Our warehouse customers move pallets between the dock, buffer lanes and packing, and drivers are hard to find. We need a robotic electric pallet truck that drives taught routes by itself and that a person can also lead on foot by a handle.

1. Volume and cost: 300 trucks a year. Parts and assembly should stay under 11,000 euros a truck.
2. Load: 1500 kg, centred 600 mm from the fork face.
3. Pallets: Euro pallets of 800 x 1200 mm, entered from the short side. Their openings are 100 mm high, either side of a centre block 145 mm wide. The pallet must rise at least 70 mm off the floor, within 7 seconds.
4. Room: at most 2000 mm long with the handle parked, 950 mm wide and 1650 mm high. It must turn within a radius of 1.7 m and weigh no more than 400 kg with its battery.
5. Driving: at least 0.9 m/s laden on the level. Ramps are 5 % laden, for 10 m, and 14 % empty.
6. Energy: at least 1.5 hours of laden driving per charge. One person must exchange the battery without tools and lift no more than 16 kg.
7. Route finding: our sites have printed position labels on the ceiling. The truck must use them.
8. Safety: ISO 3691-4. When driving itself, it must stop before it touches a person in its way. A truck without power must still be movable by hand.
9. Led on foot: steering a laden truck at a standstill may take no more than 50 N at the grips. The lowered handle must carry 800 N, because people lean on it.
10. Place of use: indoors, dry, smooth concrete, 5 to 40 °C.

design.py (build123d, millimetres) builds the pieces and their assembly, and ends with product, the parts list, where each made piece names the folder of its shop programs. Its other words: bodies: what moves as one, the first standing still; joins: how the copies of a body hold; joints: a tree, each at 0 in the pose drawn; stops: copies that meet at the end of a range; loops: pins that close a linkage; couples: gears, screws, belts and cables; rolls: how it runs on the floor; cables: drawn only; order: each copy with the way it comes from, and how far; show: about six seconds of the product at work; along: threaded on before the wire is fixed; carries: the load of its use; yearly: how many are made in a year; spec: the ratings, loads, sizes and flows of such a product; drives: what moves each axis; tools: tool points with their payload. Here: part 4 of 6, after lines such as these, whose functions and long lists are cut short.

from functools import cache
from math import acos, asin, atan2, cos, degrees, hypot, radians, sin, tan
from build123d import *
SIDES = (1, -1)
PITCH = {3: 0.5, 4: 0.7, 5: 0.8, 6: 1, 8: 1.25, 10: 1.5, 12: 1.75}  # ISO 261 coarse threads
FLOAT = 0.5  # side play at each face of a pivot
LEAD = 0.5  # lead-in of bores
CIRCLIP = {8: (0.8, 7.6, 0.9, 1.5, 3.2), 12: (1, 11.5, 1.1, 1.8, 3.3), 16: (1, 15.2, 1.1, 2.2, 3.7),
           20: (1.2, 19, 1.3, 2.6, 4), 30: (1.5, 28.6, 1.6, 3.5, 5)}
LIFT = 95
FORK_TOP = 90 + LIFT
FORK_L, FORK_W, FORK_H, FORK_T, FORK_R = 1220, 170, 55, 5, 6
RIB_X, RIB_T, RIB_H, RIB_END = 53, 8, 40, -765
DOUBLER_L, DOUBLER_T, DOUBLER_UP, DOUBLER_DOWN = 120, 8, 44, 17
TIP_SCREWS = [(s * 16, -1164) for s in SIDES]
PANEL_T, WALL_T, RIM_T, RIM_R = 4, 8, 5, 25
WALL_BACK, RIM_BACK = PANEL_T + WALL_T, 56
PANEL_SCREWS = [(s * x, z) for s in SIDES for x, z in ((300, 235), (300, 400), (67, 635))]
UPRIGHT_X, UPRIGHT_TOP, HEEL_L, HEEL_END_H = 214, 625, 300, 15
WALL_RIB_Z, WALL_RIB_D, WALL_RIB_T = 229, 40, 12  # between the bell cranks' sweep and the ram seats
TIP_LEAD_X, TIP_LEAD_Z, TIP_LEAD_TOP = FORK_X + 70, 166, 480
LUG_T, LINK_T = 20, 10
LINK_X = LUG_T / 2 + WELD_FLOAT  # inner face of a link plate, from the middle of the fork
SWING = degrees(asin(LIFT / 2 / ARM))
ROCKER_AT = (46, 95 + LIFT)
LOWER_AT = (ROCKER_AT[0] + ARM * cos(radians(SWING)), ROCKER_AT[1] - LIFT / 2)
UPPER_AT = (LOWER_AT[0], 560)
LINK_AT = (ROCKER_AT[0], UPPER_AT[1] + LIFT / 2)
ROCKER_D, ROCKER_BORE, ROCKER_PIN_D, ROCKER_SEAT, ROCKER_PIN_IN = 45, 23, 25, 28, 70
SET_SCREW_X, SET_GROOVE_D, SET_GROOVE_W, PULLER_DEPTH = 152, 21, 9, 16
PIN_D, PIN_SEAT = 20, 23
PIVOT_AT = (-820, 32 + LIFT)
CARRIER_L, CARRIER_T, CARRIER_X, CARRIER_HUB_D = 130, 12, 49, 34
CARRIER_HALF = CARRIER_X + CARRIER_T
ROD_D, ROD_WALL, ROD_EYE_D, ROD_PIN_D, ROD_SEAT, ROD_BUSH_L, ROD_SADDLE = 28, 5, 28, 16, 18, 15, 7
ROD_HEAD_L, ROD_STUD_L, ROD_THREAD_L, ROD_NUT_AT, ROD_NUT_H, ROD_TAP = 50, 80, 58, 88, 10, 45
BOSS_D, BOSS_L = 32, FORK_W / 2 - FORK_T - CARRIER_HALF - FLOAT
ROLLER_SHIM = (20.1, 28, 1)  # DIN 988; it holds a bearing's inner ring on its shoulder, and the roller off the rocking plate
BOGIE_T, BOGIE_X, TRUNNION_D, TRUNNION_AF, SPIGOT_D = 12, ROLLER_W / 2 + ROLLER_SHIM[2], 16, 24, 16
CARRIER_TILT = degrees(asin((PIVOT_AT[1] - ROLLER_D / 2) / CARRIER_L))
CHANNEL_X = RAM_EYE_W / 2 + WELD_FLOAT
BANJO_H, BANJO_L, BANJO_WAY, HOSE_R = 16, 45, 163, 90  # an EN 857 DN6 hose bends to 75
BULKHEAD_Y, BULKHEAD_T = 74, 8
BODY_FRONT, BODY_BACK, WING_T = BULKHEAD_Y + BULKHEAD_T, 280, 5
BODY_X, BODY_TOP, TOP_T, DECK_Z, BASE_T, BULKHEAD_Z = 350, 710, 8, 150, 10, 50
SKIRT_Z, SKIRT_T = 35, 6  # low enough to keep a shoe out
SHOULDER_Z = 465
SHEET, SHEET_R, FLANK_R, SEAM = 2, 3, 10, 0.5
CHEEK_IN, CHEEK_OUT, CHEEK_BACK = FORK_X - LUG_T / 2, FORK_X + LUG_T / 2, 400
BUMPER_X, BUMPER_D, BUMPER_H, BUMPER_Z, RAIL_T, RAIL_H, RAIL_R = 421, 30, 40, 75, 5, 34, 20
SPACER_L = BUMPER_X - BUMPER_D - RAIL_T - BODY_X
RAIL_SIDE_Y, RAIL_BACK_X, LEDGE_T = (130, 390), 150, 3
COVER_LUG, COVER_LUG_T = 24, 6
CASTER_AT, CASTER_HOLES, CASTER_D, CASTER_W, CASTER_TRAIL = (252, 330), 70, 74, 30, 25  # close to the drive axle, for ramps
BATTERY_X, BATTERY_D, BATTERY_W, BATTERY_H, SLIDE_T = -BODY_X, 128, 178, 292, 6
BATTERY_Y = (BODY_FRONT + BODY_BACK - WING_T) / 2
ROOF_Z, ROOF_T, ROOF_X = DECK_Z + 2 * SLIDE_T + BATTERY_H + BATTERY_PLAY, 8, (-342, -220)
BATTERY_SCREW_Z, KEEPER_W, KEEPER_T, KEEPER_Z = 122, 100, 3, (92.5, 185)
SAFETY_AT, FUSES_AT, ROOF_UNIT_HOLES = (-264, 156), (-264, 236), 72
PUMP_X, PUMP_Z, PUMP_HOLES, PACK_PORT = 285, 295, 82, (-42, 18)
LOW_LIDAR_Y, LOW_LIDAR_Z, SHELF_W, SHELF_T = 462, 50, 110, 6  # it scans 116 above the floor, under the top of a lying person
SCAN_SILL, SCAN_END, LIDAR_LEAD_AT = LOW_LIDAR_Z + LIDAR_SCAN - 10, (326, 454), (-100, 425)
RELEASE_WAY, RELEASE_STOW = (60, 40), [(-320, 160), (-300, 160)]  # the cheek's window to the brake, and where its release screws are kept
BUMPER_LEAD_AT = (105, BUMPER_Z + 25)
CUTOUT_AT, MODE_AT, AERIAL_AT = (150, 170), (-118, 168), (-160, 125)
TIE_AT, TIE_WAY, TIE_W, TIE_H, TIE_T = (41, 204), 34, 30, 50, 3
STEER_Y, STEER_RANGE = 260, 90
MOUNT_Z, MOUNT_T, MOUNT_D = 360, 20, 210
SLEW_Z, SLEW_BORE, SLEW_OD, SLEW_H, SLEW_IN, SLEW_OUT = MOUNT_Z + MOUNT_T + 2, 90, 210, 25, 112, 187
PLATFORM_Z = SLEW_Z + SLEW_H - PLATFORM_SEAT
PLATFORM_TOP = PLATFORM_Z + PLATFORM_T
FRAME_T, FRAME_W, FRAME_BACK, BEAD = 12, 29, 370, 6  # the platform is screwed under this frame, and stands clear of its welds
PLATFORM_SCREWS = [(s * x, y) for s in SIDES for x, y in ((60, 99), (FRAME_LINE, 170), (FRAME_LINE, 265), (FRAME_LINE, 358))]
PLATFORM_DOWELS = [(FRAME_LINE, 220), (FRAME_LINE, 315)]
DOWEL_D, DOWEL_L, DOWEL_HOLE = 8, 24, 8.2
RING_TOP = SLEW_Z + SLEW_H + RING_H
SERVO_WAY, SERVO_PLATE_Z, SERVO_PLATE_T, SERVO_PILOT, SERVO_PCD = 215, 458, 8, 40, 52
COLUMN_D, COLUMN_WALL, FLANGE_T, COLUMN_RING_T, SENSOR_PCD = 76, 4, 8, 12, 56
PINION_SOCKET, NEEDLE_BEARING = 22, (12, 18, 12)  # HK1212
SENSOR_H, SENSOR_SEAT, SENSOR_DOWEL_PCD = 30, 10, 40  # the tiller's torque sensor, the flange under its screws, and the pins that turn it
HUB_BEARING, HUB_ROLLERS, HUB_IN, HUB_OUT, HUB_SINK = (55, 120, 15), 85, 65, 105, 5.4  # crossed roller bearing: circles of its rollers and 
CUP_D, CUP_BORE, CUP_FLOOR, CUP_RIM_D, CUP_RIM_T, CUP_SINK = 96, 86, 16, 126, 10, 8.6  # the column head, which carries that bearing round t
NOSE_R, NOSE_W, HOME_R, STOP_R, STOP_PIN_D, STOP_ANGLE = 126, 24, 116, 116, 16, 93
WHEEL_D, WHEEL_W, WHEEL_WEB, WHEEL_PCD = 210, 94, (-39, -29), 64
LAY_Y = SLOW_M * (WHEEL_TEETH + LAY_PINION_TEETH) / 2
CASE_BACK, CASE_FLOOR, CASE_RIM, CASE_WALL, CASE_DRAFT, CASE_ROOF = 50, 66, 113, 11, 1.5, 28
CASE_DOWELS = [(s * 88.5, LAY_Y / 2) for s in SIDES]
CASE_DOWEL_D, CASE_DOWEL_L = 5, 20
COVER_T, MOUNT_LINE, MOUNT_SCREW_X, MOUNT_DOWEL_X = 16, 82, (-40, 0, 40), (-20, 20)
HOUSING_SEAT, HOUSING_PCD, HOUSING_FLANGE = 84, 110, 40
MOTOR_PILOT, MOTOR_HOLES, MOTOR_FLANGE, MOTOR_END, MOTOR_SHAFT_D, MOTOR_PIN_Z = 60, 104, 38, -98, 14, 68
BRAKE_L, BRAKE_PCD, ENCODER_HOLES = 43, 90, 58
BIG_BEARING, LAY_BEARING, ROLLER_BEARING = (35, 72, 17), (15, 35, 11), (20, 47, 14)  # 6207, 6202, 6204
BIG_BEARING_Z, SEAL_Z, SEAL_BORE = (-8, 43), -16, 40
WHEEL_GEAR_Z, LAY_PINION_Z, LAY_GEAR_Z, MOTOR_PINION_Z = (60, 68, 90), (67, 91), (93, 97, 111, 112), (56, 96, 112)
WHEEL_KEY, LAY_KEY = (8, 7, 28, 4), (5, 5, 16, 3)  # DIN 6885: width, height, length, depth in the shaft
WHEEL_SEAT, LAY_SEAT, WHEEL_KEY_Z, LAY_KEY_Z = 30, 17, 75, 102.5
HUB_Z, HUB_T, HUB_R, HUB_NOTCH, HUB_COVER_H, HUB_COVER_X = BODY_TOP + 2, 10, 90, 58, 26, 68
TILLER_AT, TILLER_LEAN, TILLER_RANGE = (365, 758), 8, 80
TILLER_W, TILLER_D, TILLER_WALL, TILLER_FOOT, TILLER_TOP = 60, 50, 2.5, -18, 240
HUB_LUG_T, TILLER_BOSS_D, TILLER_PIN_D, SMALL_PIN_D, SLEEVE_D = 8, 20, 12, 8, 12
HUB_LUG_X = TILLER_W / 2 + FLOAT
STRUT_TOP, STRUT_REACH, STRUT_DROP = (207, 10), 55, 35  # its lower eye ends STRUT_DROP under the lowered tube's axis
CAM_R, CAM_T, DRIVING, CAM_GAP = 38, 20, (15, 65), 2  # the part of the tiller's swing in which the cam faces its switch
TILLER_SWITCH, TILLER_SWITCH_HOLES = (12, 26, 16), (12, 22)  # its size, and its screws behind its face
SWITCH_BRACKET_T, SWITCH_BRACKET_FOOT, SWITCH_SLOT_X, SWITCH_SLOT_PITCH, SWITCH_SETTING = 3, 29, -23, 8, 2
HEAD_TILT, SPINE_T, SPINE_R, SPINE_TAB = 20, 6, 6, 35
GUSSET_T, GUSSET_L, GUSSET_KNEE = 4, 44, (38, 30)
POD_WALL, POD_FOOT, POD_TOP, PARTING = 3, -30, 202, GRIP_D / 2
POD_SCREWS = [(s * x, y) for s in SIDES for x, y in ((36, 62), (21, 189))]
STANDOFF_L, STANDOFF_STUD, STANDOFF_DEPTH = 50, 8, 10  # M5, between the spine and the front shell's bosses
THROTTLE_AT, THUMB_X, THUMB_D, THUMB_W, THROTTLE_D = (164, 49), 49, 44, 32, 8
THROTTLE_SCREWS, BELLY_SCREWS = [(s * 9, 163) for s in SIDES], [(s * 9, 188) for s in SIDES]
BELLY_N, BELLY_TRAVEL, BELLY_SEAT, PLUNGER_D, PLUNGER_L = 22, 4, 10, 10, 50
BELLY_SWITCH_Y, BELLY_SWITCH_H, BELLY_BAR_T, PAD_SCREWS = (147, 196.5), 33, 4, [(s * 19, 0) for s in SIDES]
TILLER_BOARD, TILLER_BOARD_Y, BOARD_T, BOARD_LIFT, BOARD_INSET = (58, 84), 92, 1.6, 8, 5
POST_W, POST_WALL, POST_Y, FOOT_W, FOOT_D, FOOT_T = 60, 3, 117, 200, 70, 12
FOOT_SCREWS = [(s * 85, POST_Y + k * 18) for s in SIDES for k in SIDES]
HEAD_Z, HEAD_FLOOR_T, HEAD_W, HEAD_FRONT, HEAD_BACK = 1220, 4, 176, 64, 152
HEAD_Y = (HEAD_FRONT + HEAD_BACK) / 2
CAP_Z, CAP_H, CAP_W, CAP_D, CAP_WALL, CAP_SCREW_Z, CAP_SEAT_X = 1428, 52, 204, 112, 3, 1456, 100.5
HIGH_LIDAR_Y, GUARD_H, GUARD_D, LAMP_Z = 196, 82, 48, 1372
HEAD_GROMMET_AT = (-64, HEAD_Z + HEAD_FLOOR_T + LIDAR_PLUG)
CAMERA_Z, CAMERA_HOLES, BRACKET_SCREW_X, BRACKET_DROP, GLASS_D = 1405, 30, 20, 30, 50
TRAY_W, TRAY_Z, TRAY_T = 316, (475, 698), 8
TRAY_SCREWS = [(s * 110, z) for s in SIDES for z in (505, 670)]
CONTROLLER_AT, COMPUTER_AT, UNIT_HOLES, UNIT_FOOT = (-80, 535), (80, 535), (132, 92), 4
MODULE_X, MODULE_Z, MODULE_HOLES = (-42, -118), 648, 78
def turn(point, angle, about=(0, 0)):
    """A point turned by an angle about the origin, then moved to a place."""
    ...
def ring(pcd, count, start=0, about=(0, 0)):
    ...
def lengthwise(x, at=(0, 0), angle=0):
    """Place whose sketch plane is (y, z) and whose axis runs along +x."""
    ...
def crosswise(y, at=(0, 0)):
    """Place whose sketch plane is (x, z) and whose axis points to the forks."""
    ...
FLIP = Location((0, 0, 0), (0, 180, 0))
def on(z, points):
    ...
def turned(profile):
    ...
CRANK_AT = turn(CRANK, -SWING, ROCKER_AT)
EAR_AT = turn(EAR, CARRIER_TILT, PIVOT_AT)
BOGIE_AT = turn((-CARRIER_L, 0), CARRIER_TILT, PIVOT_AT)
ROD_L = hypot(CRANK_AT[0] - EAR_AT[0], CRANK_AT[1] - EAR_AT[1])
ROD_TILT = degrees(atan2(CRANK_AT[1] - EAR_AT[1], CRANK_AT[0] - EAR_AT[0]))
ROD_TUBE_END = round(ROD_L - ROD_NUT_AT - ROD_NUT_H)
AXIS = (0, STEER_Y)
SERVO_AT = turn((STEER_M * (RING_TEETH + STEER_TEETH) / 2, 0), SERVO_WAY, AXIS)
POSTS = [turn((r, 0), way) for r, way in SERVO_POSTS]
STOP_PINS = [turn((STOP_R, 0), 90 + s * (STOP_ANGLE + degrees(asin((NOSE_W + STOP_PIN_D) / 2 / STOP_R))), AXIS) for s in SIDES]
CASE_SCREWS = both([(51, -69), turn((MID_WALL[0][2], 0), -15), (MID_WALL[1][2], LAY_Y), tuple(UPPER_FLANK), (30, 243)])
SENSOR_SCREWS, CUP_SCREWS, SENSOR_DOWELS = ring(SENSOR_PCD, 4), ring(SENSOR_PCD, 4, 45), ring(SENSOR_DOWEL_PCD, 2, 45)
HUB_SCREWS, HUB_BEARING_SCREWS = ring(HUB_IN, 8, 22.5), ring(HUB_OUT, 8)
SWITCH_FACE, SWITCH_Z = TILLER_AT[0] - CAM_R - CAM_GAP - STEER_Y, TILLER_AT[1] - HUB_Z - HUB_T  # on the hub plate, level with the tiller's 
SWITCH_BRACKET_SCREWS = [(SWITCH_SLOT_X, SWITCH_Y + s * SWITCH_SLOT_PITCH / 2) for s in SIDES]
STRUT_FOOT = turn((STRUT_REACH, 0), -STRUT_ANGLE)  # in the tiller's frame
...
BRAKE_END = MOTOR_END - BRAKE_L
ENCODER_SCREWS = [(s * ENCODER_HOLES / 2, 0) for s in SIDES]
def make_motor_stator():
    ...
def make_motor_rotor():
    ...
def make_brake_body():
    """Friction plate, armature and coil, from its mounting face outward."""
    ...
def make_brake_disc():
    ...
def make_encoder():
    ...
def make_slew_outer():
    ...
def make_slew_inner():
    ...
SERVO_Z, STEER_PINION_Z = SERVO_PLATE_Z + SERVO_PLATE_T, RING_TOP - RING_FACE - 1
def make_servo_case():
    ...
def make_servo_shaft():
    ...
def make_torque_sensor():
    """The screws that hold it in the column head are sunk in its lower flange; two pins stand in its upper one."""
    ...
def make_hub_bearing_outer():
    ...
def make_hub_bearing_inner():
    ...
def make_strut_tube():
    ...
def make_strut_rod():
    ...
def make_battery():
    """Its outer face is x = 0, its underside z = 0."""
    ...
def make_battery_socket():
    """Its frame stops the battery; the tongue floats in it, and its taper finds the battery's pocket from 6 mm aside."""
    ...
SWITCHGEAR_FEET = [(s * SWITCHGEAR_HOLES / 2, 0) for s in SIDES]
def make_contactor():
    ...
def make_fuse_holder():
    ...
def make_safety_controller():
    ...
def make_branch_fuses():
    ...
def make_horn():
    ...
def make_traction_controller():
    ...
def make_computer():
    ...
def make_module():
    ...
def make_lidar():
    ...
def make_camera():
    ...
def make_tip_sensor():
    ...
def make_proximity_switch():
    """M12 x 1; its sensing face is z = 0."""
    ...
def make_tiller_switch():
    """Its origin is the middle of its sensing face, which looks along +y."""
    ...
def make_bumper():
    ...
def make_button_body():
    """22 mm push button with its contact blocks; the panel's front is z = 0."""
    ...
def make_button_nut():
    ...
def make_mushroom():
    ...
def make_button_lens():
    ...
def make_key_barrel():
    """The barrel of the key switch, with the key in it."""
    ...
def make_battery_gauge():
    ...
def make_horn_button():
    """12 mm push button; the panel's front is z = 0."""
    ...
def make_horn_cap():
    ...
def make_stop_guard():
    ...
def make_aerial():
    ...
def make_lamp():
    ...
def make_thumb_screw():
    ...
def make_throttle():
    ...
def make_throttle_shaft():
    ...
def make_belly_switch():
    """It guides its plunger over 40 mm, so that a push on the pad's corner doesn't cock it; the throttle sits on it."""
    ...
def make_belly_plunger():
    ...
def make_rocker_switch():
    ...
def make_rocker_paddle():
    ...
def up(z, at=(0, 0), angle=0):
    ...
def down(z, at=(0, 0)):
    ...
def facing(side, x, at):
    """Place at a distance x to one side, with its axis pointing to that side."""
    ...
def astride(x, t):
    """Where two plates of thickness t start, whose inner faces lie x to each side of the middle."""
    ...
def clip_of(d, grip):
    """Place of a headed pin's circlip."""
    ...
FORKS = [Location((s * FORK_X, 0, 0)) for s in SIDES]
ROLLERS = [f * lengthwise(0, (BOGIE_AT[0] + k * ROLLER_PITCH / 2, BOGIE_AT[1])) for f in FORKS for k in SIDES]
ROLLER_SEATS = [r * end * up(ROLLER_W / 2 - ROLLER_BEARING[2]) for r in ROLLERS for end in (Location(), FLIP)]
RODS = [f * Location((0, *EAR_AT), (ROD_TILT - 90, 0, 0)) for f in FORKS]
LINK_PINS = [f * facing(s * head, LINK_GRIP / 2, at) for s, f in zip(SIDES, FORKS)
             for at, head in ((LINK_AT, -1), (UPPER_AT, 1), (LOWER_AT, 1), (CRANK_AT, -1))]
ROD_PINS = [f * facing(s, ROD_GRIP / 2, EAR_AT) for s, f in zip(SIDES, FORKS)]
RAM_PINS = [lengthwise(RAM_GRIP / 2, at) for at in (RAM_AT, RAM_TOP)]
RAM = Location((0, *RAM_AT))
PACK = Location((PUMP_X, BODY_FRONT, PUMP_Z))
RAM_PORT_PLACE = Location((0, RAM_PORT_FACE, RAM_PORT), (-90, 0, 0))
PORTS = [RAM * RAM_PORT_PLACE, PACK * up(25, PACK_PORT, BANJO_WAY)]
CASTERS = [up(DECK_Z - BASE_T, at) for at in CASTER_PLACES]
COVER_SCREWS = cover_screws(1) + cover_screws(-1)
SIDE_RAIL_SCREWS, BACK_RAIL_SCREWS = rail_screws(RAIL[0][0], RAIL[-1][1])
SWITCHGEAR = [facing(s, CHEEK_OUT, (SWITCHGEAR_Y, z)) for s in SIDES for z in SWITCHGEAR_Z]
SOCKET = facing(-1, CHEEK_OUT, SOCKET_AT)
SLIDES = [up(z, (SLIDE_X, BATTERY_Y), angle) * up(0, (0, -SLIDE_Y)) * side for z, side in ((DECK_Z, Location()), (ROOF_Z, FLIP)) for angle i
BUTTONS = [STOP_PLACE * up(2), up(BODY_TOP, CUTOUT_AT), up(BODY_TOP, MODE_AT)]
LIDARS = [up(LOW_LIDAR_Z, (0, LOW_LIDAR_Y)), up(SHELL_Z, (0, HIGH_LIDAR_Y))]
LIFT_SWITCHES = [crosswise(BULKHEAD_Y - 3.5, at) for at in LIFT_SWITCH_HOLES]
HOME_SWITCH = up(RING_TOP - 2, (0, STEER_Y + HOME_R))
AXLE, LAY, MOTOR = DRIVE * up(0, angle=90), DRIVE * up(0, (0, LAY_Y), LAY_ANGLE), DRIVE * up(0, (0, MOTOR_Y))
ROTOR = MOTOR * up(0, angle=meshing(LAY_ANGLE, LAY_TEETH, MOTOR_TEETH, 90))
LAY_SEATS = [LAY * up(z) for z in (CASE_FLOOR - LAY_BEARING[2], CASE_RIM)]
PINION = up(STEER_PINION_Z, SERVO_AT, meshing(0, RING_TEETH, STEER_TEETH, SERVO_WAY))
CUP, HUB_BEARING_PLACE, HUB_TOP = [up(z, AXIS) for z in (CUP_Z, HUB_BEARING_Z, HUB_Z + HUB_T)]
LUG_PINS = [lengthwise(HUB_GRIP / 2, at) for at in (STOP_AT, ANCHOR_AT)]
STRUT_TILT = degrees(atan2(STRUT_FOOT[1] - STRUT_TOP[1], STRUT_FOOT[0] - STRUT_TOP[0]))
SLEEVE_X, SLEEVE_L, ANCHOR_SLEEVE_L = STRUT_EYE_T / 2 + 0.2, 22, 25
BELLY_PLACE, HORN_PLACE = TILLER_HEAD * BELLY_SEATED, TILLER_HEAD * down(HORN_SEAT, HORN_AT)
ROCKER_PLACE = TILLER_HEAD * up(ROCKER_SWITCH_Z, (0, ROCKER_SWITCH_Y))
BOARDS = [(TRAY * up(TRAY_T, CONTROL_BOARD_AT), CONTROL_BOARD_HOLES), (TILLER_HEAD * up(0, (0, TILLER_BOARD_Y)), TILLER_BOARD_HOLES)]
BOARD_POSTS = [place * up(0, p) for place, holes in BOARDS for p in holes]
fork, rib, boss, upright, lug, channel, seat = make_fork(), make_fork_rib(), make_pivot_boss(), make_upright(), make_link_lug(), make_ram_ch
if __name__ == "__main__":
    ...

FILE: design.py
    cheek, wing, cover_lug, crank, link, arm = make_cheek(), make_wing(), make_cover_lug(), make_bell_crank(), make_upper_link(), make_carrier_arm()
    rocking_plate, axle, trunnion, roller, link_pin = make_rocking_plate(), make_roller_axle(), make_trunnion(), make_load_roller(), make_link_pin()
    assembly = Compound(children=[
        *[f * up(FORK_TOP) * fork for f in FORKS],  # Fork
        *[f * lengthwise(k * RIB_X - RIB_T / 2, (0, FORK_TOP - FORK_T)) * rib for f in FORKS for k in SIDES],  # Fork rib
        *[f * facing(k, FORK_W / 2 - FORK_T - DOUBLER_T, PIVOT_AT) * make_fork_doubler() for f in FORKS for k in SIDES],  # Fork doubler
        *[f * facing(k, CARRIER_HALF + FLOAT, PIVOT_AT) * boss for f in FORKS for k in SIDES],  # Pivot boss
        crosswise(WALL_BACK) * make_front_wall(),  # Front wall-1
        crosswise(RIM_BACK) * make_wall_rim(),  # Wall rim-1
        *[lengthwise(x) * upright for x in astride(UPRIGHT_X, LUG_T)],  # Upright
        up(WALL_RIB_Z, (0, WALL_BACK)) * make_wall_rib(),  # Wall rib-1
        *[f * lengthwise(-LUG_T / 2, LINK_AT) * lug for f in FORKS],  # Link lug
        *[lengthwise(x) * channel for x in astride(CHANNEL_X, LINK_T)],  # Ram channel
        crosswise(PANEL_T) * make_face_panel(),  # Face panel-1
        *[crosswise(0, p) * make_flat_screw(5, 12) for p in PANEL_SCREWS],  # Panel screw
        *[f * up(FORK_TOP - FORK_T, (0, TIP_SCREWS[0][1])) * make_tip_sensor() for f in FORKS],  # Tip sensor
        *[f * up(FORK_TOP, p) * make_flat_screw(4, 12) for f in FORKS for p in TIP_SCREWS],  # Tip screw

        lengthwise(0, ROCKER_AT) * make_rocker_tube(),  # Rocker tube-1
        *[f * lengthwise(x, ROCKER_AT, -SWING) * crank for f in FORKS for x in astride(LINK_X, LINK_T)],  # Bell crank
        *[facing(s, UPRIGHT_X, ROCKER_AT) * make_bush(ROCKER_PIN_D, ROCKER_SEAT, LUG_T) for s in SIDES],  # Rocker bush
        *[facing(-s, -UPRIGHT_X - LUG_T, ROCKER_AT) * make_rocker_pin() for s in SIDES],  # Rocker pin
        *[down(ROCKER_AT[1] - SET_GROOVE_D / 2 - 12, (s * SET_SCREW_X, ROCKER_AT[0])) * make_set_screw(8, 12) for s in SIDES],  # Rocker set screw
        *[f * lengthwise(x, LINK_AT, -SWING) * link for f in FORKS for x in astride(LINK_X, LINK_T)],  # Upper link
        *[f * lengthwise(-LUG_T / 2, at) * make_bush(PIN_D, PIN_SEAT, LUG_T) for f in FORKS for at in (LINK_AT, UPPER_AT, LOWER_AT)],  # Link bush
        *[place * link_pin for place in LINK_PINS],  # Link pin
        *[place * clip_of(PIN_D, LINK_GRIP) * make_circlip(PIN_D) for place in LINK_PINS],  # Link circlip
        *[place * make_push_rod() for place in RODS],  # Push rod
        *[f * lengthwise(0, EAR_AT) * make_rod_eye() for f in FORKS],  # Rod eye
        *[f * facing(k, CARRIER_X - FLOAT - ROD_BUSH_L, EAR_AT) * make_bush(ROD_PIN_D, ROD_SEAT, ROD_BUSH_L) for f in FORKS for k in SIDES],  # Rod bush
        *[place * up(ROD_TUBE_END) * make_thin_nut(20, 30, ROD_NUT_H) for place in RODS],  # Rod nut
        *[place * down(ROD_L - ROD_HEAD_L) * make_rod_stud() for place in RODS],  # Rod stud
        *[f * lengthwise(-LUG_T / 2, CRANK_AT, ROD_TILT) * make_rod_head() for f in FORKS],  # Rod head
        *[f * lengthwise(-LUG_T / 2, CRANK_AT) * make_bush(PIN_D, PIN_SEAT, LUG_T) for f in FORKS],  # Head bush
        *[place * make_rod_pin() for place in ROD_PINS],  # Rod pin
        *[place * clip_of(ROD_PIN_D, ROD_GRIP) * make_circlip(ROD_PIN_D) for place in ROD_PINS],  # Rod circlip
        *[f * lengthwise(x, PIVOT_AT, CARRIER_TILT) * arm for f in FORKS for x in astride(CARRIER_X, CARRIER_T)],  # Carrier arm
        *[f * lengthwise(0, PIVOT_AT) * make_carrier_hub() for f in FORKS],  # Carrier hub
        *[f * facing(k, CARRIER_HALF - 25, PIVOT_AT) * make_bush(PIN_D, PIN_SEAT, 25) for f in FORKS for k in SIDES],  # Carrier bush
        *[f * facing(s, 0, PIVOT_AT) * make_carrier_pin() for s, f in zip(SIDES, FORKS)],  # Carrier pin
        *[f * up(PIVOT_AT[1], (s * CARRIER_PIN_Z, PIVOT_AT[0])) * make_spring_pin(5, BOSS_D) for s, f in zip(SIDES, FORKS)],  # Carrier spring pin
        *[f * facing(k, CARRIER_X, BOGIE_AT) * make_bush(TRUNNION_D, TRUNNION_D + 2, CARRIER_T) for f in FORKS for k in SIDES],  # Trunnion bush
        *[f * facing(k, CARRIER_HALF + FLOAT, BOGIE_AT) * trunnion for f in FORKS for k in SIDES],  # Trunnion
        *[f * facing(k, BOGIE_X, BOGIE_AT) * rocking_plate for f in FORKS for k in SIDES],  # Rocking plate
        *[place * axle for place in ROLLERS],  # Roller axle
        *[place * end * up(BOGIE_X + BOGIE_T) * make_flat_screw(10, 25) for place in ROLLERS for end in (Location(), FLIP)],  # Axle screw
        *[place * roller for place in ROLLERS],  # Load roller
        *[place * make_inner_ring(*ROLLER_BEARING) for place in ROLLER_SEATS],  # Roller bearing inner
        *[place * make_outer_ring(*ROLLER_BEARING) for place in ROLLER_SEATS],  # Roller bearing outer
        *[place * up(ROLLER_BEARING[2]) * make_spacer(*ROLLER_SHIM) for place in ROLLER_SEATS],  # Roller shim

        RAM * make_ram_barrel(),  # Ram barrel-1
        RAM * up(LIFT) * make_ram_plunger(),  # Ram plunger-1
        *[place * make_ram_pin() for place in RAM_PINS],  # Ram pin
        *[place * clip_of(PIN_D, RAM_GRIP) * make_circlip(PIN_D) for place in RAM_PINS],  # Ram circlip
        PACK * make_power_pack(),  # Power pack-1
        *[crosswise(BULKHEAD_Y, p) * make_cap_screw(10, 25) for p in PUMP_SCREWS],  # Pack screw
        *[place * make_hose_fitting() for place in PORTS],  # Hose fitting
        *[place * up(BANJO_H) * make_banjo_bolt() for place in PORTS],  # Banjo bolt

        crosswise(BODY_FRONT) * make_bulkhead(),  # Bulkhead-1
        *[lengthwise(x) * seat for x in astride(CHANNEL_X, LINK_T)],  # Ram seat
        *[lengthwise(x) * cheek for x in astride(CHEEK_IN, LUG_T)],  # Cheek
        up(DECK_Z - BASE_T) * make_base_plate(),  # Base plate-1
        up(DECK_Z - BASE_T) * make_battery_ledge(),  # Battery ledge-1
        Location() * make_skirt(),  # Skirt-1
        LIDARS[0] * up(-SHELF_T) * make_lidar_shelf(),  # Lidar shelf-1
        up(ROOF_Z) * make_battery_roof(),  # Battery roof-1
        up(PLATFORM_TOP) * make_platform_frame(),  # Platform frame-1
        up(PLATFORM_Z) * make_platform(),  # Platform-1
        *[up(PLATFORM_TOP - DOWEL_L / 2, p) * make_dowel(DOWEL_D, DOWEL_L) for p in PLATFORM_DOWELS],  # Platform dowel
        *[up(PLATFORM_TOP + FRAME_T, p) * make_cap_screw(10, 30) for p in PLATFORM_SCREWS],  # Platform screw
        *[place * wing for place in (crosswise(BODY_BACK), crosswise(BODY_BACK - WING_T) * FLIP)],  # Wing
        *[place * up(-SHEET - COVER_LUG_T) * cover_lug for place in COVER_SCREWS],  # Cover lug
        up(BODY_TOP - TOP_T) * make_top_plate(),  # Top plate-1
        up(BODY_TOP - TOP_T, TIE_AT, TIE_WAY) * crosswise(0) * make_tie_plate(),  # Tie plate-1
        *[up(BODY_TOP, p) * make_button_screw(8, 20) for p in TOP_SCREWS],  # Top screw
        Location() * make_pump_cover(),  # Pump cover-1
        Location() * make_battery_cover(),  # Battery cover-1
        *[place * make_button_screw(6, 8) for place in COVER_SCREWS],  # Cover screw
        Location() * make_hood_wall(),  # Hood wall-1
        up(SHOULDER_Z - SHEET) * make_hood_top(),  # Hood top-1
        Location() * make_column_cover(),  # Column cover-1
        *[place * make_button_screw(6, 12) for place in on(SHOULDER_Z, HOOD_SCREWS) + BULGE_SCREWS],  # Hood screw
        Location() * make_bumper_rail(),  # Bumper rail-1
        *[place * up(-RAIL_T - SPACER_L) * make_rail_spacer() for place in SIDE_RAIL_SCREWS],  # Rail spacer
        *[up(BUMPER_Z + (RAIL_H - LEDGE_T) / 2) * side * make_skirt_ledge() for side in (Location(), FLIP)],  # Skirt ledge
        *[place * make_flat_screw(6, 50) for place in SIDE_RAIL_SCREWS],  # Rail side screw
        *[place * make_flat_screw(6, 12) for place in BACK_RAIL_SCREWS],  # Rail back screw
        up(BUMPER_Z) * make_bumper(),  # Bumper-1
        *[place * make_caster_plate() for place in CASTERS],  # Caster plate
        *[place * make_caster_fork() for place in CASTERS],  # Caster fork
        *[place * lengthwise(0, (CASTER_TRAIL, -CASTER_DROP)) * make_caster_wheel() for place in CASTERS],  # Caster wheel
        *[down(DECK_Z - BASE_T - 6, p) * make_cap_screw(8, 16) for p in CASTER_SCREWS],  # Caster screw

        *[place * make_battery_slide() for place in SLIDES],  # Battery slide
        *[place * up(SLIDE_T, p) * make_flat_screw(5, 12) for place in SLIDES for p in SLIDE_SEATS],  # Slide screw
        *[up(DECK_Z, p) * make_release_screw() for p in RELEASE_STOW],  # Release screw
        up(DECK_Z + SLIDE_T, (BATTERY_X, BATTERY_Y)) * make_battery(),  # Battery-1
        facing(-1, -BATTERY_X, (BATTERY_Y, BATTERY_SCREW_Z)) * make_battery_keeper(),  # Battery keeper-1
        facing(-1, KEEPER_T - BATTERY_X, (BATTERY_Y, BATTERY_SCREW_Z)) * make_thumb_screw(),  # Battery screw-1
        SOCKET * make_battery_socket(),  # Battery socket-1
        *[facing(-1, CHEEK_OUT + UNIT_FOOT, p) * make_cap_screw(5, 16) for p in SOCKET_SCREWS],  # Socket screw
        SWITCHGEAR[0] * make_contactor(),  # Pump contactor-1
        SWITCHGEAR[1] * make_horn(),  # Horn-1
        SWITCHGEAR[2] * make_fuse_holder(),  # Main fuse-1
        SWITCHGEAR[3] * make_contactor(),  # Main contactor-1
        *[place * up(UNIT_FOOT, p) * make_cap_screw(5, 16) for place in SWITCHGEAR for p in SWITCHGEAR_FEET],  # Switchgear screw
        up(ROOF_Z + ROOF_T, SAFETY_AT) * make_safety_controller(),  # Safety controller-1
        up(ROOF_Z + ROOF_T, FUSES_AT) * make_branch_fuses(),  # Branch fuses-1
        *[up(ROOF_Z + ROOF_T + UNIT_FOOT, p) * make_cap_screw(5, 10) for p in ROOF_UNIT_SCREWS],  # Roof screw
        TRAY * make_electronics_plate(),  # Electronics plate-1
        *[crosswise(BULKHEAD_Y, p) * make_cap_screw(6, 14) for p in TRAY_SCREWS],  # Plate screw
        TRAY * up(TRAY_T, CONTROLLER_AT) * make_traction_controller(),  # Traction controller-1
        TRAY * up(TRAY_T, COMPUTER_AT) * make_computer(),  # Navigation computer-1
        TRAY * up(TRAY_T, (MODULE_X[0], MODULE_Z)) * make_module(),  # Steering drive-1
        TRAY * up(TRAY_T, (MODULE_X[1], MODULE_Z)) * make_module(),  # DC converter-1
        *[TRAY * up(TRAY_T + UNIT_FOOT, p) * make_cap_screw(5, 10) for p in UNIT_SCREWS + MODULE_SCREWS],  # Unit screw
        BOARDS[0][0] * up(BOARD_LIFT) * make_control_board(),  # Control board-1
        BOARDS[1][0] * up(BOARD_LIFT) * make_tiller_board(),  # Tiller board-1
        *[place * make_spacer(3.2, 6, BOARD_LIFT) for place in BOARD_POSTS],  # Board spacer
        *[place * up(BOARD_LIFT + BOARD_T) * make_cap_screw(3, 14) for place in BOARD_POSTS],  # Board screw
        *[place * make_button_body() for place in BUTTONS[:2]],  # Stop button
        *[place * make_mushroom() for place in BUTTONS[:2]],  # Mushroom head
        STOP_PLACE * make_stop_guard(),  # Stop guard-1
        BUTTONS[2] * make_button_body(),  # Mode button-1
        BUTTONS[2] * make_button_lens(),  # Mode lens-1
        KEY_PLACE * make_button_body(),  # Key switch-1
        KEY_PLACE * make_key_barrel(),  # Key barrel-1
        GAUGE_PLACE * make_battery_gauge(),  # Battery gauge-1
        *[place * up(-grip) * make_button_nut() for place, grip in zip([*BUTTONS, KEY_PLACE, GAUGE_PLACE], (2 + SHEET, TOP_T, TOP_T, SHEET, SHEET))],  # Button nut
        up(BODY_TOP, AERIAL_AT) * make_aerial(),  # Aerial-1
        *[place * make_lidar() for place in LIDARS],  # Lidar
        *[LIDARS[0] * down(-SHELF_T, p) * make_cap_screw(5, 16) for p in LIDAR_SCREWS],  # Low lidar screw
        *[LIDARS[1] * down(-HEAD_FLOOR_T, p) * make_cap_screw(5, 12) for p in LIDAR_SCREWS],  # High lidar screw
        *[place * make_proximity_switch() for place in (*LIFT_SWITCHES, HOME_SWITCH)],  # Proximity switch
        *[place * make_thin_nut(12, 18, 6) for place in (*[p * down(-3.5 - BULKHEAD_T) for p in LIFT_SWITCHES], HOME_SWITCH * up(PLATFORM_TOP - RING_TOP + 2))],  # Switch nut

        DRIVE * make_gear_case(),  # Gear case-1
        DRIVE * up(CASE_RIM) * make_gear_cover(),  # Gear cover-1
        *[DRIVE * up(CASE_RIM - CASE_DOWEL_L / 2, p) * make_dowel(CASE_DOWEL_D, CASE_DOWEL_L) for p in CASE_DOWELS],  # Cover dowel

        *[DRIVE * up(CASE_RIM + COVER_T, p) * make_cap_screw(5, 25) for p in CASE_SCREWS],  # Gear cover screw
        DRIVE * make_axle_housing(),  # Axle housing-1
        *[DRIVE * down(HOUSING_FLANGE, p) * make_cap_screw(8, 25) for p in HOUSING_SCREWS],  # Housing screw
        DRIVE * up(SEAL_Z) * make_shaft_seal(),  # Shaft seal-1
        *[DRIVE * up(z) * make_inner_ring(*BIG_BEARING) for z in BIG_BEARING_Z],  # Wheel bearing inner
        *[DRIVE * up(z) * make_outer_ring(*BIG_BEARING) for z in BIG_BEARING_Z],  # Wheel bearing outer
        DRIVE * up(BIG_BEARING_Z[0] + BIG_BEARING[2]) * make_bearing_spacer(),  # Bearing spacer-1
        DRIVE * up(CLIP_Z) * make_bore_circlip(),  # Housing circlip-1
        AXLE * make_wheel_shaft(),  # Wheel shaft-1
        AXLE * up(WHEEL_KEY_Z, (WHEEL_SEAT / 2 - WHEEL_KEY[3], 0)) * make_key(*WHEEL_KEY),  # Wheel key-1
        AXLE * make_wheel_gear(),  # Wheel gear-1
        AXLE * up(GEAR_END) * make_circlip(WHEEL_SEAT),  # Gear circlip-1
        AXLE * make_drive_wheel(),  # Drive wheel-1
        *[AXLE * down(WHEEL_WEB[0], p) * make_cap_screw(8, 20) for p in ring(WHEEL_PCD, 6)],  # Wheel screw
        LAY * make_lay_shaft(),  # Lay shaft-1
        LAY * up(LAY_KEY_Z, (LAY_SEAT / 2 - LAY_KEY[3], 0)) * make_key(*LAY_KEY),  # Lay key-1
        LAY * make_lay_gear(),  # Lay gear-1
        LAY * up(LAY_GEAR_Z[3]) * make_spacer(LAY_BEARING[0] + 0.1, 21, CASE_RIM - LAY_GEAR_Z[3]),  # Lay shim-1
        *[place * make_inner_ring(*LAY_BEARING) for place in LAY_SEATS],  # Lay bearing inner
        *[place * make_outer_ring(*LAY_BEARING) for place in LAY_SEATS],  # Lay bearing outer
        DRIVE * up(CASE_BACK, (0, LAY_Y)) * make_end_cap(),  # End cap-1
        MOTOR * make_motor_stator(),  # Motor stator-1
        ROTOR * make_motor_rotor(),  # Motor rotor-1
        ROTOR * make_motor_pinion(),  # Motor pinion-1
        ROTOR * lengthwise(0, (0, MOTOR_PIN_Z)) * make_spring_pin(4, 24),  # Pinion spring pin-1
        *[DRIVE * down(MOTOR_FLANGE, p) * make_cap_screw(8, 25) for p in MOTOR_SCREWS],  # Motor screw
        MOTOR * down(MOTOR_END) * make_brake_body(),  # Brake body-1
        ROTOR * down(MOTOR_END) * make_brake_disc(),  # Brake disc-1
        *[MOTOR * down(BRAKE_END, p) * make_cap_screw(5, 50) for p in BRAKE_SCREWS],  # Brake screw
        MOTOR * down(BRAKE_END) * make_encoder(),  # Encoder-1
        ROTOR * down(BRAKE_END - 1) * make_spacer(8, 20, 7),  # Encoder magnet-1
        *[MOTOR * down(BRAKE_END - 3, p) * make_cap_screw(3, 10) for p in ENCODER_SCREWS],  # Encoder screw

        up(MOUNT_Z, AXIS) * make_drive_mount(),  # Drive mount-1
        *[up(MOUNT_Z + MOUNT_T - 10.5, (MOUNT_LINE, STEER_Y + y)) * make_cap_screw(10, 25) for y in MOUNT_SCREW_X],  # Mount screw
        *[up(MOUNT_Z - 11, (MOUNT_LINE, STEER_Y + y)) * make_dowel(DOWEL_D, DOWEL_L) for y in MOUNT_DOWEL_X],  # Mount dowel
        up(SLEW_Z, AXIS) * make_slew_outer(),  # Slewing ring outer-1
        up(SLEW_Z, AXIS) * make_slew_inner(),  # Slewing ring inner-1
        *[down(SLEW_Z + 8.6, p) * make_cap_screw(8, 30) for p in ring(SLEW_OUT, 12, 15, AXIS)],  # Slewing ring screw
        up(SLEW_Z + SLEW_H, AXIS) * make_ring_gear(),  # Ring gear-1
        up(RING_TOP, AXIS) * make_column_flange(),  # Column flange-1
        up(RING_TOP + FLANGE_T, AXIS) * make_column_tube(),  # Column tube-1
        CUP * up(-COLUMN_RING_T) * make_column_ring(),  # Column ring-1
        CUP * make_column_head(),  # Column head-1
        *[CUP * up(CUP_FLOOR - CUP_SINK, p) * make_cap_screw(8, 20) for p in CUP_SCREWS],  # Column head screw
        CUP * up(CUP_FLOOR) * make_torque_sensor(),  # Torque sensor-1
        *[CUP * up(CUP_FLOOR + SENSOR_SEAT, p) * make_cap_screw(8, 20) for p in SENSOR_SCREWS],  # Sensor screw
        *[CUP * up(CUP_FLOOR + SENSOR_H - DOWEL_L / 2, p) * make_dowel(DOWEL_D, DOWEL_L) for p in SENSOR_DOWELS],  # Sensor dowel
        HUB_BEARING_PLACE * make_hub_bearing_outer(),  # Hub bearing outer-1
        HUB_BEARING_PLACE * make_hub_bearing_inner(),  # Hub bearing inner-1
        *[HUB_BEARING_PLACE * up(HUB_BEARING[2] - HUB_SINK, p) * make_cap_screw(5, 20) for p in HUB_BEARING_SCREWS],  # Hub bearing screw
        HUB_BEARING_PLACE * up(HUB_BEARING[2]) * make_hub_boss(),  # Hub boss-1
        *[up(RING_TOP + FLANGE_T, p) * make_cap_screw(8, 90) for p in ring(SLEW_IN, 6, 0, AXIS)],  # Column screw
        *[up(PLATFORM_Z, p) * make_dowel(STOP_PIN_D, 50) for p in STOP_PINS],  # Steering stop
        *[up(PLATFORM_TOP, turn(p, 0, SERVO_AT)) * make_servo_post() for p in POSTS],  # Servo post
        up(SERVO_PLATE_Z, SERVO_AT) * make_servo_plate(),  # Servo plate-1
        *[up(SERVO_Z, turn(p, 0, SERVO_AT)) * make_cap_screw(8, 55) for p in POSTS],  # Servo post screw
        up(SERVO_Z, SERVO_AT) * make_servo_case(),  # Steering servo-1
        PINION * up(SERVO_Z - STEER_PINION_Z) * make_servo_shaft(),  # Servo shaft-1
        *[down(SERVO_PLATE_Z, p) * make_cap_screw(5, 16) for p in ring(SERVO_PCD, 4, SERVO_WAY + 45, SERVO_AT)],  # Servo screw
        PINION * make_steering_pinion(),  # Steering pinion-1
        up(PLATFORM_TOP - NEEDLE_BEARING[2] - LEAD, SERVO_AT) * make_needle_bearing(),  # Pinion bearing-1
        PINION * lengthwise(0, (0, STEER_PIN_Z)) * make_spring_pin(5, 30),  # Steering spring pin-1

        up(HUB_Z, AXIS) * make_hub_plate(),  # Hub plate-1
        *[lengthwise(x) * make_hub_lug() for x in astride(HUB_LUG_X, HUB_LUG_T)],  # Hub lug
        *[HUB_TOP * up(0, p) * make_cap_screw(5, 35) for p in HUB_SCREWS],  # Hub screw
        HUB_TOP * make_hub_cover(),  # Hub cover-1
        *[HUB_TOP * up(POD_WALL, p) * make_cap_screw(5, 12) for p in HUB_COVER_SCREWS],  # Hub cover screw
        HUB_TOP * make_switch_bracket(),  # Switch bracket-1
        *[HUB_TOP * up(SWITCH_BRACKET_T, p) * make_cap_screw(4, 10) for p in SWITCH_BRACKET_SCREWS],  # Switch bracket screw
        HUB_TOP * up(SWITCH_Z, (0, SWITCH_FACE)) * make_tiller_switch(),  # Tiller switch-1
        *[HUB_TOP * place * up(TILLER_SWITCH[0]) * make_cap_screw(3, 16) for place in SWITCH_BRACKET_HOLES],  # Tiller switch screw
        TILLER * make_tiller_tube(),  # Tiller tube-1
        TILLER * lengthwise(0) * make_tiller_boss(),  # Tiller boss-1
        TILLER * lengthwise(-CAM_T / 2) * make_tiller_cam(),  # Tiller cam-1
        *[TILLER * facing(s, TILLER_W / 2 - 15, (0, 0)) * make_bush(TILLER_PIN_D, TILLER_PIN_D + 2, 15) for s in SIDES],  # Tiller bush
        lengthwise(HUB_GRIP / 2, TILLER_AT) * make_tiller_pin(),  # Tiller pin-1
        lengthwise(HUB_GRIP / 2, TILLER_AT) * clip_of(TILLER_PIN_D, HUB_GRIP) * make_circlip(TILLER_PIN_D),  # Tiller circlip-1
        *[place * make_lug_pin() for place in LUG_PINS],  # Lug pin
        *[place * clip_of(SMALL_PIN_D, HUB_GRIP) * make_circlip(SMALL_PIN_D) for place in LUG_PINS],  # Lug circlip
        TILLER * lengthwise(STRUT_GRIP / 2, STRUT_TOP) * make_strut_pin(),  # Strut pin-1
        TILLER * lengthwise(STRUT_GRIP / 2, STRUT_TOP) * clip_of(SMALL_PIN_D, STRUT_GRIP) * make_circlip(SMALL_PIN_D),  # Strut circlip-1
        *[TILLER * facing(s, SLEEVE_X, STRUT_TOP) * make_spacer(SMALL_PIN_D + 0.2, SLEEVE_D, SLEEVE_L) for s in SIDES],  # Strut sleeve
        *[TILLER * facing(s, SLEEVE_X, STRUT_FOOT) * make_spacer(SMALL_PIN_D + 0.2, SLEEVE_D, ANCHOR_SLEEVE_L) for s in SIDES],  # Anchor sleeve
        TILLER * lengthwise(0, STRUT_TOP, STRUT_TILT) * make_strut_tube(),  # Gas strut tube-1
        TILLER * lengthwise(0, STRUT_FOOT, STRUT_TILT + 180) * make_strut_rod(),  # Gas strut rod-1
        TILLER_HEAD * make_spine(),  # Spine-1
        *[TILLER_HEAD * lengthwise(x) * make_neck_gusset() for x in astride(TILLER_W / 2 - GUSSET_T, GUSSET_T)],  # Neck gusset
        *[TILLER_HEAD * place * make_grip() for place in GRIP_PLACES],  # Grip
        TILLER_HEAD * make_front_shell(),  # Front shell-1
        TILLER_HEAD * make_back_shell(),  # Back shell-1
        *[TILLER_HEAD * down(STANDOFF_L, p) * make_insert() for p in POD_SCREWS],  # Shell insert
        *[TILLER_HEAD * down(STANDOFF_L, p) * make_standoff() for p in POD_SCREWS],  # Shell standoff
        *[TILLER_HEAD * down(-SPINE_T - POD_WALL, p) * make_cap_screw(5, 16) for p in POD_SCREWS],  # Shell screw
        TILLER_HEAD * make_throttle(),  # Throttle-1
        TILLER_HEAD * lengthwise(0, THROTTLE_AT) * make_throttle_shaft(),  # Throttle shaft-1
        *[TILLER_HEAD * facing(s, THUMB_X, THROTTLE_AT) * make_thumb_wheel() for s in SIDES],  # Thumb wheel
        *[TILLER_HEAD * facing(s, THUMB_X + THUMB_SEAT, THROTTLE_AT) * make_cap_screw(4, 12) for s in SIDES],  # Thumb wheel screw
        TILLER_HEAD * make_belly_switch(),  # Belly switch-1
        BELLY_PLACE * make_belly_plunger(),  # Belly plunger-1
        BELLY_PLACE * make_belly_button(),  # Belly button-1
        *[BELLY_PLACE * down(BELLY_SEAT, p) * make_insert() for p in PAD_SCREWS],  # Belly insert
        *[BELLY_PLACE * down(BELLY_SEAT - BELLY_BAR_T, p) * make_cap_screw(5, 10) for p in PAD_SCREWS],  # Belly screw
        *[TILLER_HEAD * down(-SPINE_T, p) * make_cap_screw(4, 12) for p in BELLY_SCREWS],  # Spine screw
        *[TILLER_HEAD * down(-SPINE_T, p) * make_cap_screw(4, 45) for p in THROTTLE_SCREWS],  # Throttle screw
        HORN_PLACE * make_horn_button(),  # Horn button-1
        HORN_PLACE * make_horn_cap(),  # Horn cap-1
        HORN_PLACE * down(-POD_WALL) * make_thin_nut(12, 18, 6),  # Horn nut-1
        ROCKER_PLACE * make_rocker_switch(),  # Lift rocker-1
        ROCKER_PLACE * make_rocker_paddle(),  # Lift paddle-1
        *[crosswise(y, (s * TIP_LEAD_X, z)) * make_grommet(12, WALL_T) for y, z in ((PANEL_T, TIP_LEAD_Z), (BULKHEAD_Y, TIP_LEAD_TOP)) for s in SIDES],  # Wall grommet
        crosswise(HEAD_BACK, HEAD_GROMMET_AT) * FLIP * make_grommet(14, SHEET),  # Lidar grommet-1
        up(DECK_Z, LIDAR_LEAD_AT) * make_grommet(12, BASE_T),  # Deck grommet-1
        facing(-1, BODY_X, BUMPER_LEAD_AT) * make_grommet(10, SKIRT_T),  # Bumper grommet-1

        up(BODY_TOP, (0, POST_Y)) * make_post_foot(),  # Post foot-1
        *[up(BODY_TOP + FOOT_T, p) * make_button_screw(8, 20) for p in FOOT_SCREWS],  # Foot screw
        up(BODY_TOP + FOOT_T, (0, POST_Y)) * make_post(),  # Post-1
        up(HEAD_Z) * make_head_floor(),  # Head floor-1
        Location() * make_head_shell(),  # Head shell-1
        crosswise(HEAD_BACK) * make_head_back(),  # Head back-1
        crosswise(HEAD_BACK, (0, SHELL_Z)) * FLIP * make_lidar_guard(),  # Lidar guard-1
        *[facing(s, HEAD_W / 2, (HEAD_Y, LAMP_Z)) * make_lamp() for s in SIDES],  # Lamp
        up(CAMERA_Z, (0, HEAD_Y)) * make_camera_bracket(),  # Camera bracket-1
        *[place * make_button_screw(4, 8) for place in BRACKET_SCREWS],  # Bracket screw
        *[place * down(-2 * SHEET) * make_clinch_nut() for place in BRACKET_SCREWS],  # Bracket nut
        up(CAMERA_Z, (0, HEAD_Y)) * make_camera(),  # Camera-1
        *[down(CAMERA_Z - SHEET, (x, HEAD_Y)) * make_cap_screw(3, 8) for x, _ in CAMERA_SCREWS],  # Camera screw
        up(CAP_Z, (0, HEAD_Y)) * make_cap(),  # Cap-1
        up(CAP_Z + CAP_H - 3, (0, HEAD_Y)) * turned([(0, 0), (GLASS_D, 0), (GLASS_D, 3), (0, 3)]),  # Camera window-1
        *[place * make_button_screw(4, 20) for place in head_sides(CAP_SCREW_Z, CAP_SEAT_X)],  # Cap screw
        *[place * down(-SHEET) * make_clinch_nut() for place in head_sides(CAP_SCREW_Z)],  # Cap nut
    ])


# ---------------------------------------------------------------- pieces

FORK_PAINT, BODY_PAINT, TILLER_PAINT, ZINC, BLACK = "#3a3e46 paint", "#23262b paint", "#6f747b paint", "zinc steel", "black plastic"
S355, S235, DC01, C45, ALUMINIUM = "structural steel S355", "mild steel S235", "steel DC01", "steel C45", "aluminium 6061-T6"
GEAR_STEEL, PIN_STEEL = "case-hardening steel 16MnCr5", "alloy steel 42CrMo4"  # the second is bought quenched and tempered, 750 MPa yield


def made(material, finish, *names):
    return {name: {"folder": name.lower().replace(" ", "_"), "material": material, "finish": finish} for name in names}


def standard(article, *names):
    return {name: {"bought": article} for name in names}


def unit(article, material, finish, grams, *threads, **more):
    return {"bought": article, "material": material, "finish": finish, "grams": grams, **({"threads": list(threads)} if threads else {}), **more}


def xyz(point):
    return [round(v, 3) for v in point]


def thread(d, place, depth, pitch=None, male=False):
    """A thread that starts at a place and runs down its axis."""
    return {"male": male, "d": d, "pitch": pitch or PITCH[d], "from": xyz(place.position), "to": xyz((place * up(-depth)).position)}


def underside(d, depth, points, z=0):
    return [thread(d, down(z, p), depth) for p in points]


def bush(bore, outside, length, grams):
    return unit(f"wrapped steel bush with PTFE lining {bore} x {outside} x {length}, friction 0.08 at most", "steel", "bronze", grams)


def circlip(d, grams):
    t, groove, width, _, _ = CIRCLIP[d]
    return unit(f"shaft circlip DIN 471 {d} x {t}, groove {groove} x {width}", "spring steel", "blackened steel", grams, flexible=True)


def grommet(hole, panel):
    return unit(f"rubber grommet for a {hole} mm hole, {hole} x {hole - 4}, {panel} mm panel", "rubber EPDM", "black rubber", 1)


def spring_pin(d, length, grams):
    return unit(f"slotted spring pin ISO 8752 {d} x {length}, heavy duty", "spring steel", "blackened steel", grams)


RAM_UNIT = "single-acting hydraulic cylinder, plunger 40 mm, stroke 95 mm, 210 bar"
CASTER_UNIT = "sprung swivel castor 74 x 30, polyurethane, 300 kg, 30 mm of travel at 15 N/mm, 300 N at its working height"
MOTOR_UNIT = "AC traction motor 24 V 0.9 kW, 2660 rpm, 3.2 Nm, shaft cross-drilled"
BRAKE_UNIT = "spring-applied electromagnetic brake 24 V 25 W, 8 Nm, with hand release by two screws"
ENCODER_UNIT = "magnetic safety kit encoder 5 V, sine and cosine, 64 periods, PL d"
WHEEL_BEARING_UNIT = "deep groove ball bearing 6207-2RS, 35 x 72 x 17"
SLEW_UNIT = "sealed crossed roller bearing with bolt holes, 90 x 210 x 25"
HUB_BEARING_UNIT = "bolted crossed roller bearing 55 x 120 x 15, static 29.5 kN"
SERVO_UNIT = "brushless servo motor 24 V 200 W with planetary gearbox 40:1 and safe multi-turn absolute encoder, shaft cross-drilled"
STRUT_UNIT = "gas spring 8/18 with eyes, stroke 80, length 245, 300 N"
STOP_UNIT = "latching emergency stop switch for 22 mm holes in panels to 8 mm, 40 mm mushroom, 2 NC, 24 V 3 A"
MODE_UNIT = "illuminated push button 22 mm, 24 V, 1 NO + 1 NC"
KEY_UNIT = "panel key switch 22 mm, 2 positions, maintained, 24 V 10 A"
HORN_UNIT = "sealed push button 12 mm, spring return, 24 V 0.1 A, 1 NO"
THROTTLE_UNIT = "Hall throttle 3.3 V with two crossed tracks of 0.3 to 3 V, through shaft and centring spring"
BELLY_UNIT = "spring-return plunger switch with guided cross bar, 24 V 2 A, 1 NO + 2 NC with positive opening"
ROCKER_UNIT = "snap-in rocker switch 46 x 13, on-off-on, spring return, 24 V 5 A"
BUTTON_THREAD = thread(22, up(0), 18, 1, True)

PIECES = {
    **made(S355, FORK_PAINT, "Fork", "Fork rib", "Fork doubler", "Pivot boss", "Front wall", "Wall rim", "Upright", "Link lug", "Ram channel"),
    **made(S235, FORK_PAINT, "Face panel"),
    **made(S355, BODY_PAINT, "Rocker tube", "Bell crank", "Upper link", "Push rod", "Rod eye", "Rod head", "Rod stud", "Carrier arm", "Carrier hub",
           "Cheek", "Ram seat", "Hub plate", "Hub lug"),
    **made(S355, ZINC, "Rocking plate"),
    **made(PIN_STEEL, ZINC, "Rocker pin", "Link pin", "Ram pin", "Rod pin", "Carrier pin", "Trunnion", "Tiller pin", "Lug pin", "Strut pin"),
    **made(C45, "blackened steel", "Roller axle"),
    **made(S235, BODY_PAINT, "Bulkhead", "Base plate", "Skirt", "Platform", "Platform frame", "Wing", "Cover lug", "Top plate", "Bumper rail", "Rail spacer", "Skirt ledge",
           "Lidar shelf", "Battery ledge", "Battery roof", "Battery keeper", "Column flange", "Column tube", "Column ring", "Tie plate", "Post", "Post foot", "Head floor"),
    **made(DC01, BODY_PAINT, "Pump cover", "Battery cover", "Hood wall", "Hood top", "Column cover",
           "Head shell", "Head back", "Lidar guard", "Camera bracket"),
    **made("acetal (POM)", BLACK, "Battery slide"),
    **made(ALUMINIUM, "aluminium", "Electronics plate", "Gear cover"),
    **made("FR4", "green plastic", "Control board", "Tiller board"),
    **made("cast iron", BODY_PAINT, "Gear case"),
    **made(PIN_STEEL, "steel", "Wheel shaft"),
    **made(C45, "steel", "Ring gear"),
    **made(GEAR_STEEL, "steel", "Wheel gear", "Lay shaft", "Lay gear", "Motor pinion", "Steering pinion"),
    **made(S355, "blackened steel", "Axle housing", "Bearing spacer", "Drive mount", "Column head", "Hub boss"),
    **made(S235, ZINC, "Servo plate", "Servo post", "Switch bracket"),
    **made(S235, TILLER_PAINT, "Tiller tube", "Tiller boss", "Tiller cam"),
    **made(S355, TILLER_PAINT, "Spine", "Neck gusset"),
    **made(S235, "#45484d paint", "Grip"),
    **made("ABS", "#6f747b plastic", "Front shell", "Back shell"),
    **made("ABS", BLACK, "Hub cover"),
    **made("ABS", "#d8322c plastic", "Thumb wheel", "Belly button", "Cap"),
    **made(S355, FORK_PAINT, "Wall rib"),

    # the screws of rocker, rollers, casters, drive unit and steering, and the trunnions, go in with thread-locker, which is not drawn
    **standard("ISO4762 M3x8", "Camera screw"), **standard("ISO4762 M3x10", "Encoder screw"), **standard("ISO4762 M3x14", "Board screw"),
    **standard("ISO4762 M3x16", "Tiller switch screw"), **standard("ISO4762 M4x10", "Switch bracket screw"),
    **standard("ISO4762 M4x12", "Thumb wheel screw", "Spine screw"), **standard("ISO4017 M4x30", "Release screw"), **standard("ISO4762 M4x45", "Throttle screw"),
    **standard("ISO4762 M5x10", "Unit screw", "Roof screw", "Belly screw"), **standard("ISO4762 M5x12", "Hub cover screw", "High lidar screw"),
    **standard("ISO4762 M5x16", "Socket screw", "Switchgear screw", "Servo screw", "Shell screw", "Low lidar screw"),
    **standard("ISO4762 M5x20", "Hub bearing screw"), **standard("ISO4762 M5x35", "Hub screw"), **standard("ISO4762 M10x30", "Platform screw"),
    **standard("ISO4762 M5x25", "Gear cover screw"), **standard("ISO4762 M5x50", "Brake screw"), **standard("ISO4762 M6x14", "Plate screw"),
    **standard("ISO4762 M8x16", "Caster screw"), **standard("ISO4762 M8x20", "Wheel screw", "Column head screw", "Sensor screw"),
    **standard("ISO4762 M8x25", "Housing screw", "Motor screw"), **standard("ISO4762 M8x30", "Slewing ring screw"),
    **standard("ISO4762 M8x55", "Servo post screw"), **standard("ISO4762 M8x90", "Column screw"), **standard("ISO4762 M10x25", "Pack screw", "Mount screw"),
    **standard("ISO7380 M4x8", "Bracket screw"), **standard("ISO7380 M4x20", "Cap screw"), **standard("ISO7380 M6x8", "Cover screw"), **standard("ISO7380 M6x12", "Hood screw"),
    **standard("ISO7380 M8x20", "Foot screw", "Top screw"), **standard("ISO4026 M8x12", "Rocker set screw"),
    **standard("ISO10642 M4x12", "Tip screw"), **standard("ISO10642 M5x12", "Panel screw", "Slide screw"),
    **standard("ISO10642 M6x12", "Rail back screw"), **standard("ISO10642 M6x50", "Rail side screw"), **standard("ISO10642 M10x25", "Axle screw"),
    **standard("INSERT M5x8", "Shell insert", "Belly insert"), **standard("CLINCH M4", "Bracket nut", "Cap nut"),
    **standard("ISO4035 M12x1", "Switch nut", "Horn nut"), **standard("ISO4035 M20x1.5", "Rod nut"),
    **standard("ISO2338 5x20", "Cover dowel"), **standard("ISO2338 8x24", "Mount dowel", "Platform dowel", "Sensor dowel"), **standard("ISO2338 16x50", "Steering stop"),
    **standard("BEARING 6204", "Roller bearing inner", "Roller bearing outer"), **standard("BEARING 6202", "Lay bearing inner", "Lay bearing outer"),
    "Wheel bearing inner": unit(WHEEL_BEARING_UNIT, "bearing steel 100Cr6", "steel", 100),
    "Wheel bearing outer": unit(WHEEL_BEARING_UNIT, "bearing steel 100Cr6", "steel", 190),
    "Pinion bearing": unit("drawn cup needle bearing HK1212, 12 x 18 x 12", "bearing steel 100Cr6", "steel", 10),
    "Rocker bush": bush(25, 28, 20, 19), "Link bush": bush(20, 23, 20, 15), "Head bush": bush(20, 23, 20, 15), "Carrier bush": bush(20, 23, 25, 19),
    "Rod bush": bush(16, 18, 15, 6), "Trunnion bush": bush(16, 18, 12, 5), "Tiller bush": bush(12, 14, 15, 5),
    "Link circlip": circlip(20, 1.3), "Ram circlip": circlip(20, 1.3), "Rod circlip": circlip(16, 0.7), "Gear circlip": circlip(30, 3.3),
    "Tiller circlip": circlip(12, 0.5), "Lug circlip": circlip(8, 0.2), "Strut circlip": circlip(8, 0.2),
    "Housing circlip": unit("bore circlip DIN 472 72 x 2.5, groove 75 x 2.65", "spring steel", "blackened steel", 18, flexible=True),
    "Carrier spring pin": spring_pin(5, BOSS_D, 3), "Pinion spring pin": spring_pin(4, 24, 1.5), "Steering spring pin": spring_pin(5, 30, 3),
    "Wheel key": unit("parallel key DIN 6885 A 8 x 7 x 28", C45, "steel", 12), "Lay key": unit("parallel key DIN 6885 A 5 x 5 x 16", C45, "steel", 3),
    "Lay shim": unit("shim ring DIN 988 15 x 21 x 1", "steel", "steel", 1.3), "Roller shim": unit("shim ring DIN 988 20 x 28 x 1", "steel", "steel", 2.4),
    "Shaft seal": unit("radial shaft seal DIN 3760 40 x 62 x 7", "rubber NBR", "black rubber", 22),
    "End cap": unit("gearbox end cap VK 28 x 4, NBR on a steel cup", "rubber NBR", "black rubber", 4),
    "Wall grommet": grommet(12, WALL_T), "Lidar grommet": grommet(14, SHEET), "Deck grommet": grommet(12, BASE_T), "Bumper grommet": grommet(10, SKIRT_T),
    "Shell standoff": unit("male-female hexagon standoff M5 x 50 + 8, 8 across flats, brass", "brass", "brass", 23,
                           thread(5, up(-1.2), STANDOFF_STUD - 1.2, male=True), thread(5, up(STANDOFF_L), STANDOFF_DEPTH)),
    "Board spacer": unit("spacer sleeve 3.2 x 6 x 8", "PA6", "white plastic", 0.2),
    "Strut sleeve": unit("spacer sleeve 8.2 x 12 x 22", "PA6", BLACK, 1.6), "Anchor sleeve": unit("spacer sleeve 8.2 x 12 x 25", "PA6", BLACK, 1.8),
    "Battery screw": unit("star knob screw M6 x 10, 32 mm", "steel", BLACK, 14, thread(6, up(0), 10, male=True)),
    "Camera window": unit("window glass disc 50 x 3", "glass", "clear", 15),

    "Load roller": unit("load roller 85 x 70, polyurethane on steel, seats for 6204", "steel", "#8a3a28 plastic", 1000),
    "Drive wheel": unit("drive wheel 210 x 94, polyurethane on iron, 6 x M8", "cast iron", "#8a3a28 plastic", 7000),
    "Caster plate": unit(CASTER_UNIT, "steel", ZINC, 1300), "Caster fork": unit(CASTER_UNIT, "steel", ZINC, 560),
    "Caster wheel": unit(CASTER_UNIT, "steel", "#8a3a28 plastic", 380),
    "Ram barrel": unit(RAM_UNIT, "steel", BODY_PAINT, 1560, thread(13.2, RAM_PORT_PLACE, 12, 1.337)),
    "Ram plunger": unit(RAM_UNIT, "steel", "chrome", 2190),
    "Power pack": unit("hydraulic power pack 24 V 0.8 kW, 1.3 L/min, with check valve, 160 bar relief valve, solenoid lowering valve and flow regulator",
                       "aluminium", "aluminium", 7500, thread(13.2, up(25, PACK_PORT), 12, 1.337),
                       *[thread(10, crosswise(0, (s * PUMP_HOLES / 2, 0)), 18) for s in SIDES]),
    "Hose fitting": unit("banjo end G1/4 with two bonded seals, crimped on hydraulic hose EN 857 1SC DN6, 225 bar", "steel", ZINC, 60),

    "Banjo bolt": unit("banjo bolt G1/4", "steel", ZINC, 35, thread(13.2, up(-BANJO_H), 10, 1.337, True)),
    "Motor stator": unit(MOTOR_UNIT, "aluminium", "aluminium", 6800, *underside(5, 12, BRAKE_SCREWS, MOTOR_END)),
    "Motor rotor": unit(MOTOR_UNIT, "steel", "steel", 3200),
    "Brake body": unit(BRAKE_UNIT, "steel", ZINC, 1700, *[thread(3, up(BRAKE_L, p), 8) for p in ENCODER_SCREWS],
                       *[thread(4, up(ARMATURE[1], p), ARMATURE[1] - ARMATURE[0]) for p in RELEASE_HOLES]),
    "Brake disc": unit(BRAKE_UNIT, "steel", "blackened steel", 200),
    "Encoder": unit(ENCODER_UNIT, "PA6", BLACK, 35), "Encoder magnet": unit(ENCODER_UNIT, "steel", "blackened steel", 12),
    "Slewing ring outer": unit(SLEW_UNIT, "bearing steel 100Cr6", "steel", 2800), "Slewing ring inner": unit(SLEW_UNIT, "bearing steel 100Cr6", "steel", 2100),
